We need a single-use tube that concentrates protein samples in a centrifuge. The liquid goes through a 3 kDa ultrafiltration membrane and the protein stays behind. Our lab customers collect up to 18 mL and want it done in one fill in a swing-out rotor at 3,500 g, or 12 mL in a 25 to 45° fixed-angle rotor at 5,000 g. They'll follow one line of instructions on how to put it in. Give them at least 5 cm² of working membrane. It has to stop by itself with 30 to 80 µL left, never dry, and a 200 µL or gel-loading tip must reach the concentrate, at most 75 mm below the mouth. Some labs will push with gas at 4 bar instead, through a pressure head we'll develop later to replace the cap.

It goes where a 50 mL conical tube goes: holes of 30.2 to 31 mm with a 15 mm high cone, on 36 mm centres, and no more than 120 mm long under the rotor lid. Keep it below 35 g empty. People must see the level and read volumes to within 10%, and the filtrate has to come away by hand at 5 to 30 N. Sample mustn't leak in the spin. It's used at 4 to 30 °C and wiped or rinsed with 70% ethanol.

Plan on a million a year at a factory cost under $1.50, membrane included. We're a labware maker with clean-room moulding, a toolroom, machining, welding, printing and assembly cells. We can also buy from film converters, seal makers, extruders, blow moulders and metal stampers.

# The design

**1. What the spin does to it**

I rate the product at 20 mL and 4,000 g swinging, and 14 mL and 6,000 g at a fixed angle, to leave margin over the brief.

- Sample weight: 0.020 kg × 39,240 m/s² = 785 N, taken as 800 N.
- Pressure at the bottom: a 55 mm column at a full 4,000 g would give 22 bar. The column stands nearer the axis than the tip, so I use 20 bar.
- Own weight: each gram of plastic adds 39 N. With about 19 g above the filtrate vessel, its rim carries about 1,550 N.

**2. Upright membranes**

A flat membrane across the barrel is the simplest layout. With a 29.8 mm barrel, 1.1 mm walls and a 1.4 mm seal border, 24.8 mm remains, or 4.8 cm². That misses 5 cm², and solids settle on it.

Upright membranes lie along the field, so solids slide off them. One window could be made tall enough, but it needs about 10 mm more chamber, which takes 5.4 mL of filtrate room. It would fit at 18 mL only by using up spare length and headroom. I use two windows, one on each face of a thin chamber, and accept a second sealing stroke.

Each window is 16.2 mm high and about 20 mm wide. Less its blind lower corners it gives 2.9 cm², so 5.8 cm² together.

**3. Stacking it into 116 mm**

The stack is a 67 mm filtrate tube, a 2.5 mm sleeve flange, a 45 mm reservoir and a 1.5 mm cap top. The chamber hangs inside the tube. Below the sleeve the tube holds 3.0 mL in its cone and 17.3 mL in its barrel, 20.3 mL in all. The 20 mL level lies 8.8 mm below the reservoir's rim.

The barrel is 28.8 mm. The cap is 35.4 mm, because neighbouring caps share 36 mm centres.

**4. Stopping at 50 µL**

The windows end 1 mm above the chamber's floor. The pocket below them holds 20.0 × 2.46 × 1 mm = 49 µL. Once the level falls to the windows' edge, nothing more can leave.

In an angle rotor the liquid gathers in one lower corner. I therefore wall off both window corners, 4 mm wide and 8.1 mm high, to hold a similar volume there.

The reservoir floor falls 5° to a slot. At each end of the slot a ramp rises at 66°. In a 25° rotor the field lies 65° from the tube's axis, so a ramp of less than 65° would hold liquid back. The ramps drain only when one end of the slot points outward. The scale stands at one end, so "scale outward" becomes the one line of instructions.

The slot is 4.6 mm wide at the floor and the pocket 2.4 mm, so a fine tip reaches the bottom, 64 mm below the rim.

**5. Backing a membrane against 20 bar**

The mean pressure on a window is 20 × 46/55 = 16.7 bar. Over 290 mm² that is about 480 N, which a 0.25 mm membrane can't carry alone.

Separate drain plates welded to the chamber would take two pieces and two welds, which weighs on a $1.50 target. One sleeve backs both membranes instead, with 2 mm plates braced to a ring by three webs each.

- Near the bottom the longest free span is 6.8 mm, and 1.32 mm remains behind a groove. As a built-in strip: 2 × 6.8² / (2 × 1.32²) = 27 MPa.
- With only the middle web the span is 9.8 mm and the stress 55 MPa, close to polycarbonate's yield of about 60 MPa.

Eleven grooves at 1.8 mm pitch drain each membrane. They start at the window's top edge and leave the upper border fully backed. Ten bars across the sleeve's bottom tie the plates together and carry the chamber's foot. Two keys on top tie the plates into the body's floor.

**6. Sealing without glue or gaskets**

The grooves cross the membrane's lower border, so clamping alone can't be trusted there. Each membrane is heat-sealed on a 1.4 mm border, and the sleeve then squeezes it by 0.08 mm, about a third of its thickness.

Chamber and sleeve taper 3° a side. The squeeze builds up over the last 0.08 / tan 3° = 1.5 mm, so the membrane isn't dragged down the whole sleeve.

Two spring arms snap 0.3 mm barbs into the chamber's foot. At 1 mm thick and 5.1 mm to the barb, they strain by 1.5 × 1 × 0.3 / 5.1² = 1.7%, once.

**7. Air in, air out, and no sample out**

With a sealed cap, 4.7 mL of air would expand to about 24.7 mL and pull back with 0.8 bar. That equals at least 2 mm of liquid at 4,000 g, so flow would stall above the dead stop.

A vent at the rim could lie under liquid in an angle rotor. I put a 0.4 mm pinhole in the cap, 1.3 mm from the axis. This also leaves the body's neck free of vents for the pressure head.

Air displaced by filtrate rises through the sleeve's hollows and leaves by two 0.3 mm notches under the body's shoulder.

The cap's lip seals in the bore with 0.2 mm interference on diameter. The cap then stops on the rim after 1.75 turns.

**8. Parting the tube by hand**

Four ribs on the sleeve spring the tube slightly oval, with 0.3 mm interference at the top and 0.2 mm at the foot. Bearing at both ends stops rocking. At an estimated 10 N per rib and friction of 0.45, pull-off is about 18 N. A thread would add an unscrewing core and another turn for the user.

**9. Materials**

Tube, body and sleeve are clear polycarbonate. The tube's rim sees about 20 MPa and the sleeve more. Polypropylene yields near 30 MPa and is hazy. The cap is polypropylene, whose softer lip follows the bore.

**Making it**

At a million a year all four pieces are injection moulded.

- **Tube:** polished core, gate at the tip, 0.5° draft.
- **Body:** the core forms bore, channel and pocket. Splits form the thread and the scale with its figures, and slides shut off on the core in the windows. A flat across the thread lets the gate be trimmed flush.
- **Sleeve:** straight draw. The grooves deepen downward because the plates lean and the tool doesn't.
- **Cap:** unscrewing core. The pinhole's pin stands in the cavity.
- **Bought:** two die-cut polyethersulfone membranes, 3 kDa, on a porous backing.

**Putting it together**

1. Lay a membrane on each window, skin inward, and heat-seal its border.
2. Press the sleeve up over the chamber until it snaps.
3. Test the seal with air.
4. Push this unit into the tube.
5. Screw on the cap and pack.

**Check against the brief**

- **18 mL swinging:** met, 20 mL with 20.3 mL of filtrate room.
- **12 mL at an angle:** 14 mL by estimate; to be tested.
- **3,500 g and 5,000 g:** to be tested. Notch peaks at the sleeve's slits and tie bars are estimated at 58 MPa at 20 bar, which is little margin against a yield of about 60 MPa. The 27 MPa behind the grooves leaves out their square corners. A stress analysis with notches and creep must come before release, and the sleeve needs thicker tie bars and larger radii at the slit ends. Those ends are already almost fully round, so the slits must be wider there.
- **Rotor fit:** met. Length is 116 mm and the cap 35.4 mm. The sprung tube reaches an estimated 29.3 mm in a 30.2 mm hole.
- **Mass:** met, about 27 g.
- **Membrane:** area met, 5.8 cm². The 3 kDa rating is bought in.
- **Stop at 30 to 80 µL:** met swinging, 49 µL. At an angle, an estimated 49 to 55 µL; to be tested. Turned 90° from the instruction, up to 2 mL stays on the floor and the stop is lost. How far off "scale outward" it may stand is still to be worked out.
- **Pipette reach:** met, 64 mm.
- **Gas at 4 bar:** to be tested. At 5 bar the thinnest wall, 0.8 mm where the flat meets the rim, sees about 0.5 × 13.6 / 0.8 = 8.5 MPa.
- **Scale within 10%:** missed between 1 and 2.5 mL; elsewhere to be tested, with readings at known volumes. Bare ticks give no volume, so the body's mould sinks figures in mL at 5, 10, 15 and 20 mL and at each chamber tick, about 2.9 mm high on the barrel and 1.2 mm on the chamber. The barrel's middle ticks, from 2.5 mL up, stay bare and are read from their neighbours. A level read 0.4 mm out, a tick's width, errs by 0.4 × 0.51 / 2.5 = 8% at 2.5 mL and by 0.4 × 0.10 / 0.5 = 8% at 0.5 mL. At 0.2 mL it must be read to 0.2 mm, and between 1 and 2.5 mL no tick helps. With the level at the slot's top the body holds about 2.1 mL, but judged by its height between those two ticks it reads 1 + 1.5 × 9.9 / 11 = 2.35 mL, 12% too much. The cap hides the 20 mL ticks, but 18 mL stands 0.6 mm below its edge. To mend the miss, the body's mould must gain a figured tick at the slot's top, about 2.1 mL, which isn't in the model yet.
- **Pull-off at 5 to 30 N:** to be tested. With moulding tolerance I expect 6 to 26 N when new. The tube sits sprung from packing on, and creep could take the low end under 5 N, so stored tubes must be tested too and the ribs' interference set by them.
- **No leaks:** to be tested. Under pressure the membrane clamp may keep only 0.03 mm of squeeze, and a loose pair relies on the heat seal. That seal must therefore prove itself at 20 bar without the squeeze, or the sleeve must be drawn tighter.
- **4 to 30 °C and 70% ethanol:** both plastics suit; to be tested under load. Aromatic and chlorinated solvents attack polycarbonate.
- **$1.50:** not costed. Four mouldings, a snap fit and no gasket or glue serve it. Membranes, moulding, sealing and testing must be priced before tools are ordered.

design.py (build123d, millimetres) builds the pieces and their assembly, and ends with product, the parts list, where each made piece names the folder of its shop programs. Its other words: bodies: what moves as one, the first standing still; joins: how the copies of a body hold; joints: a tree, each at 0 in the pose drawn; holds_by: the pair that keeps a setting, or hand, or load; flexible: thin and springy; stops: copies that meet at the end of a range; order: each copy with the way it comes from, and how far; show: about six seconds of the product at work; stands: false if it is held, hung or bolted down; comes_out: pulls right out; tube: a soft hose that may be pinched shut; carries: the load of its use; yearly: how many are made in a year; spec: the ratings, loads, sizes and flows of such a product.

FILE: design.py
"""Centrifugal ultrafiltration concentrator, 20 mL, with twin upright membranes."""
from math import atan, cos, degrees, radians, tan

from build123d import *


LENGTH, BARREL_D = 116, 28.8
DRAFT = tan(radians(0.6))
LEAD_L, LEAD_W = 0.5, 0.2  # lead-in at mouths and plugs

# Filtrate tube: barrel and cone go into a rotor's hole for the standard "tube 50"
TUBE_L, TUBE_WALL, CONE_WALL, TUBE_DRAFT = 67, 1.1, 1.3, tan(radians(0.5))
CONE_H, TIP_D = 15, 6
KNEE_R, TIP_R = 2, 1.8

# Body: z = 0 is the shoulder that rests on the sleeve
BODY_H, BORE_D = 45, 25.6
FLOOR_T, FLOOR_FALL, FLOOR_R = 2, 5, 0.6
RAMP_LOW, RAMP_ANGLE = -1, 66  # steep enough to drain in a rotor of 25 degrees
THREAD_D, PITCH, STARTS, TURNS = 31, 2, 2, 1.75  # cap thread to no standard, right hand
LEAD = PITCH * STARTS
THREAD_TOP, RIM_D = 44.2, 29.3
THREAD_LOW = THREAD_TOP - TURNS * LEAD
BARREL_H = THREAD_LOW - LEAD_L
FLARE_L, FLARE_W = 3, 0.35  # the mouth leads the cap's lip in and leaves its root free
VENT_W, VENT_DEPTH, VENT_L = 3, 0.3, 4.5  # notches that let air out of the tube

# Filtration chamber, under the shoulder
CHAMBER_H, CHAMBER_T, CHAMBER_W = 20, 6.4, 23.6
TAPER = 3  # degrees a side, shared with the sleeve
FRAME_T, POST_T, FOOT_EDGE = 1, 1.6, 0.25  # walls round the channel, whose slot of 4.5 admits a 200 microlitre tip
WINDOW_TOP, WINDOW_R = -1.8, 0.6  # about 3 cm2 a side
POCKET_H = 1  # dead stop of 50 microlitres in a swinging bucket
CORNER_W, CORNER_H, CORNER_R = 4, 8.1, 5.5  # blind corners keep as much in a rotor of 25 to 45 degrees
POCKET_LOW = FRAME_T - CHAMBER_H
WINDOW_LOW = POCKET_LOW + POCKET_H

# Scale ticks: mL, and the level at which the body holds that much
TICK_W, TICK_DEPTH = 0.4, 0.25
CHAMBER_TICKS = {0.2: -16, 0.5: -12.6, 0.75: -10.2, 1: -7.9}
MIDDLE_TICKS = {2.5: 3.1, 7.5: 12.8, 12.5: 22.2, 17.5: 31.6}
SIDE_TICKS = {5: 8, 10: 17.5, 15: 26.9, 20: 36.2}  # the 20 mL ticks lie under the cap
SHORT_TICKS = (10, 15)  # these are short on the left
TICK_L, SHORT_TICK_L, SIDE_TICK_X, TICK_MARGIN = 3.2, 0.8, 3.2, 0.4
FIGURE_SIZE, SMALL_FIGURE_SIZE, FIGURE_GAP = 4, 1.7, 0.25  # type sizes on barrel and chamber; the digits are about 0.7 as high

# Membrane: polyethersulfone on a porous backing, skin toward the channel, heat-sealed all round to its frame
MEMBRANE_T, SEAL_W = 0.25, 1.4  # the border ends short of the shoulder, which leaves room for the hot tool
SQUEEZE = 0.08  # the sleeve's wedge clamps the border

# Sleeve: z = 0 is its top. It backs the membranes and the floor, and its flange carries the spin load into the tube's rim
SLEEVE_D, RING_H, FLANGE_H = 25.8, 20.3, 2.5
RING_T, PLATE_T, WEB_T, WEB_ANGLE, HOLLOW_R = 1.3, 2, 1.3, 33, 0.6  # three webs brace each plate against the ring
END_PLAY, SLOT_R = 0.06, 0.3  # close at the chamber's narrow ends, whose posts lean on the sleeve in the spin
OVAL_D = 26.6  # front to back, where four ribs spring the tube oval; its sides move in toward the narrower SLEEVE_D
GRIP_X, GRIP_W, GRIP_LEAD = 6.5, 0.7, 1.5
TOP_GRIP, FOOT_GRIP = 0.3, 0.2  # the ribs bear at both ends, so that the tube can't rock
KEY_X, KEY_W, KEY_L, KEY_H, KEY_LEAN, KEY_PLAY = 5.3, 1.3, 13, 0.9, 10, 0.15  # keys tie the plates' tops into the body's floor
TIE_T = 1.2  # bars between the drains tie the plates' feet together and carry the chamber's foot
GROOVES, GROOVE_PITCH, GROOVE_W = 11, 1.8, 0.5  # drains behind each membrane
ARM_ROOT, ARM_W, ARM_T, SLIT_W, SLIT_R = -14, 2, 1, 1.1, 0.45  # a spring arm in each end wall
BARB_LOW, BARB_H, BARB_DEPTH, BARB_PLAY = -19.1, 1.2, 0.3, 0.15  # its barb snaps into the chamber's foot
SLEEVE_H = CHAMBER_H + TIE_T
BODY_Z = TUBE_L + FLANGE_H

# Cap: z = 0 is its mouth
CAP_D, CAP_H, CAP_TOP_T = 35.4, 13.4, 1.5
SKIRT_D, CROWN_D, CROWN_R, BAND_H = 34.4, 34.1, 1.2, 1.3
RIBS, RIB_R, RIB_END_R, RIB_TOP = 90, 0.45, 0.3, 11.5
DIMPLE_D, DIMPLE_DEPTH, PIP_D = 3.5, 0.25, 1.2  # the gate
AIR_X, AIR_D, AIR_MOUTH_D = 1.3, 0.4, 0.6  # pinhole in the dimple lets air in; so near the axis it stays dry in any rotor
CAP_CLEAR = 0.4  # the mouth is this much wider than the thread
PLUG_L, PLUG_T, PLUG_R, PLUG_GRIP = 4.3, 0.5, 0.4, 0.2  # lip that seals in the bore, below the flare
CAP_Z = LENGTH - CAP_H
CEILING = CAP_H - CAP_TOP_T
CAP_THREAD_LOW = BODY_Z + THREAD_LOW - CAP_Z

STANDING, HANGING = (Align.CENTER, Align.CENTER, Align.MIN), (Align.CENTER, Align.CENTER, Align.MAX)


def tube_r(z):
    """Radius inside the tube; z = 0 is its tip."""
    return BARREL_D / 2 - TUBE_WALL + (z - TUBE_L) * TUBE_DRAFT


def bore_r(z):
    """Radius inside the reservoir."""
    return BORE_D / 2 + (z - FLOOR_T) * DRAFT


def frame_x(z):
    """Half thickness of the chamber, over its window frames."""
    return CHAMBER_T / 2 + z * tan(radians(TAPER))


def plate_x(z):
    """Half gap between the sleeve's backing plates."""
    return frame_x(z) + MEMBRANE_T - SQUEEZE


def end_y(z):
    """Half width of the chamber, over its narrow ends."""
    return CHAMBER_W / 2 + z * DRAFT


def channel_y(z):
    """Half width of the channel and the windows."""
    return end_y(z) - POST_T


def mirrored(*half):
    """The corners of a symmetric outline, from those of its right half."""
    return [*half, *((-u, v) for u, v in reversed(half))]


def make_tube():
    knee = tube_r(CONE_H) + TUBE_WALL
    cone = atan((knee - TIP_D / 2) / CONE_H)
    inner_knee = CONE_H + (CONE_WALL / cos(cone) - TUBE_WALL) / tan(cone)
    with BuildPart() as tube:
        with BuildSketch(Plane.XZ) as section:
            Polygon((0, 0), (TIP_D / 2, 0), (knee, CONE_H), (BARREL_D / 2, TUBE_L),
                    (tube_r(TUBE_L) + LEAD_W, TUBE_L), (tube_r(TUBE_L - LEAD_L), TUBE_L - LEAD_L), (tube_r(inner_knee), inner_knee),
                    (TIP_D / 2 + CONE_WALL * (tan(cone) - 1 / cos(cone)), CONE_WALL), (0, CONE_WALL), align=None)
            corners = section.vertices().filter_by(lambda v: v.X > 0).sort_by(Axis.Y)
            for corner, radius in zip(corners, (TIP_R, TIP_R - CONE_WALL, KNEE_R, KNEE_R - TUBE_WALL)):
                fillet(section.vertices().sort_by_distance(corner)[0], radius)
        revolve(axis=Axis.Z)
    return tube.part


def make_body_room():
    """What the sample fills: reservoir, slot, channel and pocket."""
    reach = BARREL_D / 2
    slot_x, ramp_y = frame_x(FLOOR_T) - FRAME_T, channel_y(RAMP_LOW)
    with BuildPart() as room:
        with BuildSketch(Plane.XZ):
            Polygon((0, POCKET_LOW), (bore_r(POCKET_LOW), POCKET_LOW), (bore_r(BODY_H - FLARE_L), BODY_H - FLARE_L),
                    (bore_r(BODY_H) + FLARE_W, BODY_H), (0, BODY_H), align=None)
        revolve(axis=Axis.Z)
        # Seen from the front: the floor falls to the tapered channel
        with BuildSketch(Plane.XZ):
            Polygon(*mirrored((frame_x(POCKET_LOW) - FRAME_T, POCKET_LOW), (slot_x, FLOOR_T),
                              (reach, FLOOR_T + (reach - slot_x) * tan(radians(FLOOR_FALL))), (reach, BODY_H)), align=None)
        extrude(amount=reach, both=True, mode=Mode.INTERSECT)
        # Seen from the side: the ramps that drain into the channel in an angle rotor, with the scale outward
        with BuildSketch(Plane.YZ):
            Polygon(*mirrored((channel_y(POCKET_LOW), POCKET_LOW), (ramp_y, RAMP_LOW),
                              (reach, RAMP_LOW + (reach - ramp_y) * tan(radians(RAMP_ANGLE))), (reach, BODY_H)), align=None)
        extrude(amount=reach, both=True, mode=Mode.INTERSECT)
        wall = room.faces().sort_by(SortBy.AREA)[-1]
        fillet(wall.edges().filter_by(lambda e: e.bounding_box().max.Z < BODY_H / 2), FLOOR_R)
    return room.part


def window_outline(border=0):
    """A window seen from the side, or with a border its membrane; the chamber's lower corners stay blind."""
    corner_top = WINDOW_LOW + CORNER_H
    with BuildSketch() as outline:
        Polygon(*mirrored((channel_y(WINDOW_LOW) - CORNER_W, WINDOW_LOW), (channel_y(corner_top), corner_top),
                          (channel_y(WINDOW_TOP), WINDOW_TOP)), align=None)
        fillet(outline.vertices().group_by(Axis.Y)[-1], WINDOW_R)
        fillet(outline.vertices().group_by(Axis.Y)[0], CORNER_R)
        if border:
            offset(amount=border)
    return Plane.YZ * outline.sketch


def make_windows(reach):
    """The opening through both broad faces of the chamber."""
    with BuildPart() as windows:
        extrude(window_outline(), amount=reach, both=True)
    return windows.part


def make_keys(play=0):
    """The two keys on the sleeve, or with play their grooves in the body; the outer flanks bear."""
    with BuildPart() as keys:
        with BuildSketch():
            with PolarLocations(KEY_X, 2):
                RectangleRounded(KEY_W + play, KEY_L + 2 * play, SLOT_R, align=(Align.MAX, Align.CENTER))
        extrude(amount=KEY_H + play, taper=KEY_LEAN)
    return keys.part


def make_vents():
    """Two notches under the shoulder, from the sleeve's hollows to the open air."""
    with BuildPart() as vents:
        with PolarLocations(BARREL_D / 2, 2):
            Box(2 * VENT_L, VENT_W, VENT_DEPTH, align=STANDING)
    return vents.part


def make_ticks():
    """The scale's ticks and figures, as the skin that they take from the barrel and from the chamber's front end."""
    with BuildPart() as ticks:
        with BuildSketch(Plane.XZ):
            with Locations(*((0, z) for z in MIDDLE_TICKS.values())):
                Rectangle(TICK_L, TICK_W)
            for ml, z in SIDE_TICKS.items():
                with Locations((SIDE_TICK_X, z)):
                    Rectangle(TICK_L, TICK_W, align=(Align.MIN, Align.CENTER))
                with Locations((-SIDE_TICK_X, z)):
                    Rectangle(SHORT_TICK_L if ml in SHORT_TICKS else TICK_L, TICK_W, align=(Align.MAX, Align.CENTER))
                with Locations((0, min(z, BARREL_H - FIGURE_SIZE / 2))):  # the top figure stays below the neck
                    Text(str(ml), FIGURE_SIZE, align=(Align.CENTER, Align.CENTER))
            with Locations((SIDE_TICK_X, MIDDLE_TICKS[17.5])):
                Text("mL", FIGURE_SIZE, align=(Align.MIN, Align.CENTER))
        extrude(amount=THREAD_D / 2)
        Cylinder(BARREL_D / 2 - TICK_DEPTH, BARREL_H, align=STANDING, mode=Mode.SUBTRACT)
        for ml, z in CHAMBER_TICKS.items():
            with Locations((0, -end_y(z), z)):
                Box(2 * (frame_x(z) - TICK_MARGIN), 2 * TICK_DEPTH, TICK_W)
            # Each figure stands on its tick, half as deep because its strokes are fine
            with BuildSketch(Plane.XZ.offset(end_y(z) - TICK_DEPTH / 2)):
                with Locations((0, z + TICK_W / 2 + FIGURE_GAP)):
                    Text(str(ml), SMALL_FIGURE_SIZE, align=(Align.CENTER, Align.MIN))
            extrude(amount=TICK_DEPTH)
    return ticks.part


def make_barbs(play=0):
    """The sleeve's two barbs, or with play their notches in the body: a square catch below, a ramp above."""
    low, high = BARB_LOW - play, BARB_LOW + BARB_H + play
    tip, root = end_y(BARB_LOW) - BARB_DEPTH - play / 3, end_y(high) + END_PLAY
    with BuildPart() as barbs:
        with BuildSketch(Plane.YZ):
            Polygon((tip, low), (root, low), (root, high), (tip, BARB_LOW + LEAD_L + play), align=None)
            mirror(about=Plane.YZ)
        extrude(amount=ARM_W / 2 + play, both=True)
    return barbs.part


def make_body():
    with BuildPart() as body:
        # Chamber
        for z in (-CHAMBER_H, 0):
            with BuildSketch(Plane.XY.offset(z)):
                Rectangle(2 * frame_x(z), 2 * end_y(z))
        loft(ruled=True)
        chamfer(body.edges().group_by(Axis.Z)[0], FOOT_EDGE)
        # Barrel and threaded neck
        with BuildSketch(Plane.XZ):
            Polygon((0, 0), (BARREL_D / 2, 0), (BARREL_D / 2, BARREL_H),
                    (THREAD_D / 2, THREAD_LOW), (THREAD_D / 2, THREAD_TOP), (RIM_D / 2, BODY_H), (0, BODY_H), align=None)
        revolve(axis=Axis.Z)
        # Flat across the thread, so that the gate below it is trimmed flush with the barrel
        split(bisect_by=Plane.YZ.offset(BARREL_D / 2), keep=Keep.BOTTOM)
        for cut in (make_body_room(), make_windows(CHAMBER_T), make_barbs(BARB_PLAY), make_keys(KEY_PLAY),
                    make_vents(), make_ticks()):
            add(cut, mode=Mode.SUBTRACT)
    return body.part


def make_membrane():
    """x = 0 is the skin, z = 0 the body's shoulder."""
    with BuildPart() as membrane:
        extrude(window_outline(SEAL_W), amount=MEMBRANE_T)
    return membrane.part


def make_sleeve_hollows():
    """The eight hollows between ring, plates and webs; they open toward the tube."""
    low = -SLEEVE_H
    ring_r = SLEEVE_D / 2 + low * DRAFT - RING_T
    with BuildPart() as hollows:
        Cone(ring_r, ring_r + low * DRAFT, SLEEVE_H, align=HANGING)
        with BuildSketch(Plane.XZ):
            Polygon(*mirrored((plate_x(low) + PLATE_T, low), (plate_x(0) + PLATE_T, 0)), align=None)
        extrude(amount=SLEEVE_D, both=True, mode=Mode.SUBTRACT)
        with BuildSketch(*(Plane.YZ.rotated((0, 0, angle)) for angle in (-WEB_ANGLE, 0, WEB_ANGLE))):
            Polygon(*mirrored((WEB_T / 2, low), (WEB_T / 2 - low * DRAFT, 0)), align=None)
        extrude(amount=SLEEVE_D, both=True, mode=Mode.SUBTRACT)
        fillet(hollows.edges().filter_by(lambda e: e.bounding_box().size.Z > SLEEVE_H / 2), HOLLOW_R)
    return hollows.part


def make_sleeve_slot():
    """The slot for chamber and membranes, with the drain grooves, which run out below the upper seal."""
    with BuildPart() as slot:
        for z in (-SLEEVE_H, 0):
            with BuildSketch(Plane.XY.offset(z)):
                RectangleRounded(2 * plate_x(z), 2 * (end_y(z) + END_PLAY), SLOT_R)
        loft(ruled=True)
        add(make_barbs(), mode=Mode.SUBTRACT)
        # A floor stays standing, which the grooves cut into tie bars
        with BuildSketch(Plane.XZ):
            Polygon(*mirrored((plate_x(-SLEEVE_H) + SLOT_R, -SLEEVE_H), (plate_x(-CHAMBER_H) + SLOT_R, SLOT_R - CHAMBER_H)), align=None)
            with Locations((0, -CHAMBER_H)):
                RectangleRounded(2 * plate_x(-CHAMBER_H), TIE_T, SLOT_R, align=(Align.CENTER, Align.MIN), mode=Mode.SUBTRACT)
        extrude(amount=(GROOVES - 1) * GROOVE_PITCH / 2, both=True, mode=Mode.SUBTRACT)
        with BuildPart(mode=Mode.PRIVATE) as groove:
            for z in (-SLEEVE_H, 0):
                with BuildSketch(Plane.XY.offset(z)):
                    Rectangle(2 * (plate_x(WINDOW_TOP) + (z - WINDOW_TOP) * DRAFT), GROOVE_W + 2 * (z + SLEEVE_H) * DRAFT)
            loft(ruled=True)
        with GridLocations(0, GROOVE_PITCH, 1, GROOVES):
            add(groove.part)
    return slot.part


def make_arm_reliefs():
    """What frees the two spring arms: a slit on each side, and a flat behind."""
    low, face = -SLEEVE_H, end_y(-SLEEVE_H) + END_PLAY
    middle, lean = (ARM_W + SLIT_W) / 2, (ARM_ROOT - low) * DRAFT
    with BuildPart() as reliefs:
        with BuildSketch(Plane.XZ.offset(face - SLOT_R)) as slits:
            with Locations((-middle, 0), (middle, 0)):
                Polygon(*mirrored((SLIT_W / 2, low), (SLIT_W / 2 - lean, ARM_ROOT)), align=None)
            fillet(slits.vertices().group_by(Axis.Y)[-1], SLIT_R)
        extrude(amount=BARREL_D / 2 - face)
        with BuildSketch(Plane.YZ):
            Polygon((-face - ARM_T - lean, ARM_ROOT - SLIT_R), (-face - ARM_T, low), (-BARREL_D / 2, low),
                    (-BARREL_D / 2, ARM_ROOT + ARM_T), align=None)
        extrude(amount=middle, both=True)
        mirror(about=Plane.XZ)
    return reliefs.part


def make_sleeve():
    grip_low = GRIP_LEAD - RING_H
    with BuildPart() as sleeve:
        # Oval ring and ribs
        for z in (-SLEEVE_H, 0):
            with BuildSketch(Plane.XY.offset(z)):
                Ellipse(SLEEVE_D / 2 + z * DRAFT, OVAL_D / 2 + z * DRAFT)
        loft(ruled=True)
        with BuildSketch(Plane.XZ):
            with Locations((-GRIP_X, 0), (GRIP_X, 0)):
                Polygon(*mirrored((GRIP_W / 2, -RING_H), (GRIP_W / 2 + RING_H * DRAFT, 0)), align=None)
        extrude(amount=BARREL_D / 2, both=True)
        # The ribs' crests, the lead-in, and an underside that falls to the drains
        with BuildSketch(Plane.XZ):
            Polygon((0, -SLEEVE_H), (GROOVES * GROOVE_PITCH / 2, -SLEEVE_H), (SLEEVE_D / 2 - SLEEVE_H * DRAFT, -RING_H),
                    (tube_r(BODY_Z + grip_low) + FOOT_GRIP / 2, grip_low), (tube_r(TUBE_L) + TOP_GRIP / 2, -FLANGE_H),
                    (0, -FLANGE_H), align=None)
        revolve(axis=Axis.Z, mode=Mode.INTERSECT)
        # Flange
        Cone(BARREL_D / 2 - FLANGE_H * DRAFT, BARREL_D / 2, FLANGE_H, align=HANGING)
        for cut in (make_sleeve_hollows(), make_sleeve_slot(), make_arm_reliefs()):
            add(cut, mode=Mode.SUBTRACT)
        add(make_keys())
    return sleeve.part


def make_cap_room():
    """The inside of the cap: mouth, thread, and the plug lip on the ceiling."""
    plug_r, plug_end = bore_r(BODY_H) + PLUG_GRIP / 2, CEILING - PLUG_L
    tip_r = plug_r - PLUG_L * DRAFT
    skirt_r = (THREAD_D + CAP_CLEAR) / 2
    with BuildPart() as room:
        with BuildSketch(Plane.XZ) as section:
            Polygon((0, 0), (skirt_r + LEAD_W, 0), (skirt_r, LEAD_L), (skirt_r - CAP_CLEAR / 4, CAP_THREAD_LOW - LEAD_W),
                    (THREAD_D / 2, CAP_THREAD_LOW), (THREAD_D / 2, CEILING), (plug_r, CEILING),
                    (tip_r + LEAD_L * DRAFT, plug_end + LEAD_L), (tip_r - LEAD_W, plug_end),
                    (tip_r - PLUG_T, plug_end), (tip_r - PLUG_T - PLUG_L * DRAFT, CEILING), (0, CEILING), align=None)
            _, lip_root, _, skirt_root = section.vertices().group_by(Axis.Y)[-1].sort_by(Axis.X)
            fillet([lip_root, skirt_root], PLUG_R)
        revolve(axis=Axis.Z)
    return room.part


def make_cap():
    lean = degrees(atan((SKIRT_D - CROWN_D) / 2 / (CAP_H - BAND_H)))
    rib_l = RIB_TOP - BAND_H
    with BuildPart() as rib:
        with BuildSketch(Plane.XZ) as section:
            Polygon((0, -RIB_R), (RIB_R, -RIB_R), (RIB_R - rib_l * DRAFT, rib_l), (0, rib_l), align=None)
            fillet(section.vertices().group_by(Axis.Y)[-1].sort_by(Axis.X)[-1], RIB_END_R)
        revolve(axis=Axis.Z)
    with BuildPart() as cap:
        with BuildSketch(Plane.XZ) as section:
            Polygon((0, 0), (CAP_D / 2, 0), (CAP_D / 2, BAND_H), (SKIRT_D / 2, BAND_H), (CROWN_D / 2, CAP_H),
                    (DIMPLE_D / 2, CAP_H), (PIP_D / 2 + DIMPLE_DEPTH, CAP_H - DIMPLE_DEPTH), (PIP_D / 2, CAP_H), (0, CAP_H), align=None)
            fillet(section.vertices().group_by(Axis.Y)[-1].sort_by(Axis.X)[-1], CROWN_R)
        revolve(axis=Axis.Z)
        with Locations((0, 0, BAND_H)), PolarLocations(SKIRT_D / 2, RIBS):
            add(Rot(0, -lean, 0) * rib.part)
        add(make_cap_room(), mode=Mode.SUBTRACT)
        with Locations((AIR_X, 0, CEILING)):
            Cone(AIR_D / 2, AIR_MOUTH_D / 2, CAP_TOP_T, align=STANDING, mode=Mode.SUBTRACT)
    return cap.part


if __name__ == "__main__":
    membrane = make_membrane()
    on_frame = Location((frame_x(0), 0, BODY_Z), (0, TAPER, 0))
    assembly = Compound(children=[
        Location((0, 0, 0)) * make_tube(),  # Filtrate tube-1
        Location((0, 0, BODY_Z)) * make_body(),  # Body-1
        *[Rot(0, 0, side) * on_frame * membrane for side in (0, 180)],  # Membrane
        Location((0, 0, BODY_Z)) * make_sleeve(),  # Sleeve-1
        Location((0, 0, CAP_Z)) * make_cap(),  # Cap-1
    ])

NECK_THREAD = {"male": True, "d": THREAD_D, "pitch": PITCH, "starts": STARTS, "from": [0, 0, THREAD_LOW], "to": [0, 0, THREAD_TOP]}
CAP_THREAD = {"male": False, "d": THREAD_D, "pitch": PITCH, "starts": STARTS, "from": [0, 0, CAP_THREAD_LOW], "to": [0, 0, CEILING]}
OPEN = 360 * TURNS
LIFT = 22
UP, DOWN = [0, 0, 1], [0, 0, -1]
SAMPLE_LOAD, RIM_LOAD, SPIN_BAR = 800, 1550, 20  # at 4,000 g: 20 mL, all that the tube's rim carries, and the pressure in the pocket
GAS_BAR = 5  # with the pressure head, sold separately, which replaces the cap and seals on the rim or in the bore
CAP_GRIP, BODY_GRIP = [CAP_D / 2, 0, CAP_Z + CAP_H / 2], [BARREL_D / 2, 0, (BODY_Z + CAP_Z) / 2]

product = {
    "name": "Centrifugal ultrafiltration concentrator, 20 mL, 3 kDa",
    "yearly": 1000000,
    "pieces": {
        "Filtrate tube": {"folder": "filtrate_tube", "material": "PC", "finish": "clear"},
        "Body": {"folder": "body", "material": "PC", "finish": "clear", "threads": [NECK_THREAD]},
        "Membrane": {"bought": f"ultrafiltration membrane, polyethersulfone, 3 kDa, {MEMBRANE_T} thick, die-cut",
                     "material": "polyethersulfone", "finish": "white plastic", "grams": 0.05, "flexible": True},
        "Sleeve": {"folder": "sleeve", "material": "PC", "finish": "clear"},
        "Cap": {"folder": "cap", "material": "PP medical", "finish": "#1a47a3 plastic", "threads": [CAP_THREAD]},
    },
    "bodies": {"tube": ["Filtrate tube-1"], "concentrator": ["Body-1", "Membrane-1", "Membrane-2", "Sleeve-1"], "cap": ["Cap-1"]},
    "joins": [["Sleeve-1", "Body-1", "snap"],
              ["Membrane-1", "Body-1", "weld"], ["Membrane-2", "Body-1", "weld"]],
    "joints": [
        {"name": "lift", "type": "turn-slide", "on": "tube", "moves": "concentrator", "at": [0, 0, TUBE_L], "axis": UP,
         "range": [0, LIFT], "comes_out": True, "holds_by": ["Sleeve-1", "Filtrate tube-1"]},
        {"name": "cap", "type": "screw", "on": "concentrator", "moves": "cap", "at": [0, 0, CAP_Z], "axis": UP,
         "pitch": LEAD, "range": [0, OPEN], "comes_out": True, "holds_by": ["Cap-1", "Body-1"]},
    ],
    "stops": [{"joint": "lift.slide", "at": 0, "between": ["Sleeve-1", "Filtrate tube-1"]},
              {"joint": "cap", "at": 0, "between": ["Cap-1", "Body-1"]}],
    "order": [
        {"put": ["Filtrate tube-1"]},
        {"group": "concentrator", "steps": [
            {"put": ["Body-1"]},
            {"put": ["Membrane-1"], "from": [1, 0, 0], "travel": 15},
            {"put": ["Membrane-2"], "from": [-1, 0, 0], "travel": 15},
            {"put": ["Sleeve-1"], "from": DOWN, "travel": LIFT}]},
        {"put": ["@concentrator"], "from": UP, "travel": LIFT},
        {"put": ["Cap-1"], "from": UP, "travel": CAP_H},
    ],
    "show": [{"move": {"cap": OPEN}, "seconds": 1.8}, {"move": {"cap": 0}, "seconds": 1.6},
             {"move": {"lift.slide": LIFT, "lift.turn": 45}, "seconds": 1.4}, {"move": {"lift.slide": 0, "lift.turn": 0}, "seconds": 1.2}],
    "carries": [{"on": ["Body-1"], "newtons": SAMPLE_LOAD}],
    "stands": False,  # a rack or rotor holds it upright
    "spec": {
        "size": [CAP_D, CAP_D, LENGTH],
        "grams": 27,
        "mates": [["Filtrate tube-1", "tube 50"]],
        "wetted": ["Body-1", "Membrane-1", "Membrane-2", "Sleeve-1", "Filtrate tube-1", "Cap-1"],
        "meets": ["water", "ethanol"],
        "range_c": [4, 30],
        "bar": GAS_BAR,
        "rcf": 6000,  # with 14 mL in a rotor of 25 degrees or more, scale outward; 4,000 with 20 mL in a swinging bucket
        # The pressure falls to nothing at the surface, and the rotor pushes up on the whole cone
        "loads": [{"in": "Body-1", "bar": SPIN_BAR}, {"on": "Filtrate tube-1", "newtons": RIM_LOAD, "way": UP}],
        "flows": [
            # Sample: from the reservoir along the membranes into the pocket
            {"of": "water", "in": [0, 0, CAP_Z], "out": [0, 0, BODY_Z + WINDOW_LOW - POCKET_H / 2], "bore": 1.2},
            {"of": "water", "in": [plate_x(WINDOW_LOW) + GROOVE_W / 2, 0, BODY_Z + WINDOW_LOW], "out": [0, 0, CONE_H]},
            # Air: from the tube through the sleeve's hollows and out under the shoulder
            {"of": "air", "in": [0, 0, CONE_H], "out": [BARREL_D / 2 - LEAD_L, 0, BODY_Z + VENT_DEPTH / 2]},
            # Air: through the cap's pinhole into the reservoir
            {"of": "air", "in": [AIR_X, 0, LENGTH - LEAD_L], "out": [0, 0, CAP_Z]},
        ],
        "acts": [
            {"act": "screw cap open", "joint": "cap", "from": 0, "to": OPEN, "grip": "Cap-1", "at": CAP_GRIP, "hold": "Body-1",
             "by": [["Cap-1", "Body-1"]], "curve": [[0, 0], [3, 380], [25, 330], [65, 290], [150, 5], [OPEN, 5]], "source": "worked"},
            {"act": "screw cap close", "joint": "cap", "from": OPEN, "to": 0, "grip": "Cap-1", "at": CAP_GRIP, "hold": "Body-1",
             "by": [["Cap-1", "Body-1"]], "curve": [[OPEN, 5], [150, 5], [65, 290], [25, 330], [0, 600]], "source": "worked"},
            {"act": "tube into hole", "mate": "tube 50 hole", "from": CAP_Z, "to": 0, "grip": "Cap-1", "at": CAP_GRIP,
             "by": ["weight"], "curve": [[CAP_Z, -0.5], [0, -0.5]], "source": "worked"},
            {"act": "tube from hole", "mate": "tube 50 hole", "from": 0, "to": CAP_Z, "grip": "Cap-1", "at": CAP_GRIP,
             "by": ["weight"], "curve": [[0, 0.5], [CAP_Z, 0.5]], "source": "worked"},
            # The tube springs oval over the four ribs, which press with about 10 N each, at a friction of 0.45
            {"act": "pull the concentrator off the filtrate tube", "joint": "lift.slide", "from": 0, "to": LIFT, "grip": "Body-1",
             "at": BODY_GRIP, "hold": "Filtrate tube-1", "by": [["Sleeve-1", "Filtrate tube-1"]],
             "curve": [[0, 0], [0.1, 17], [3, 11], [6, 7], [12, 0.2], [LIFT, 0.2]], "source": "worked"},
            {"act": "push the concentrator into the filtrate tube", "joint": "lift.slide", "from": LIFT, "to": 0, "grip": "Body-1",
             "at": BODY_GRIP, "hold": "Filtrate tube-1", "by": [["Sleeve-1", "Filtrate tube-1"]],
             "curve": [[LIFT, -0.2], [12, -0.2], [6, 7], [3, 11], [0.1, 17], [0, 25]], "source": "worked"},
        ],
    },
}
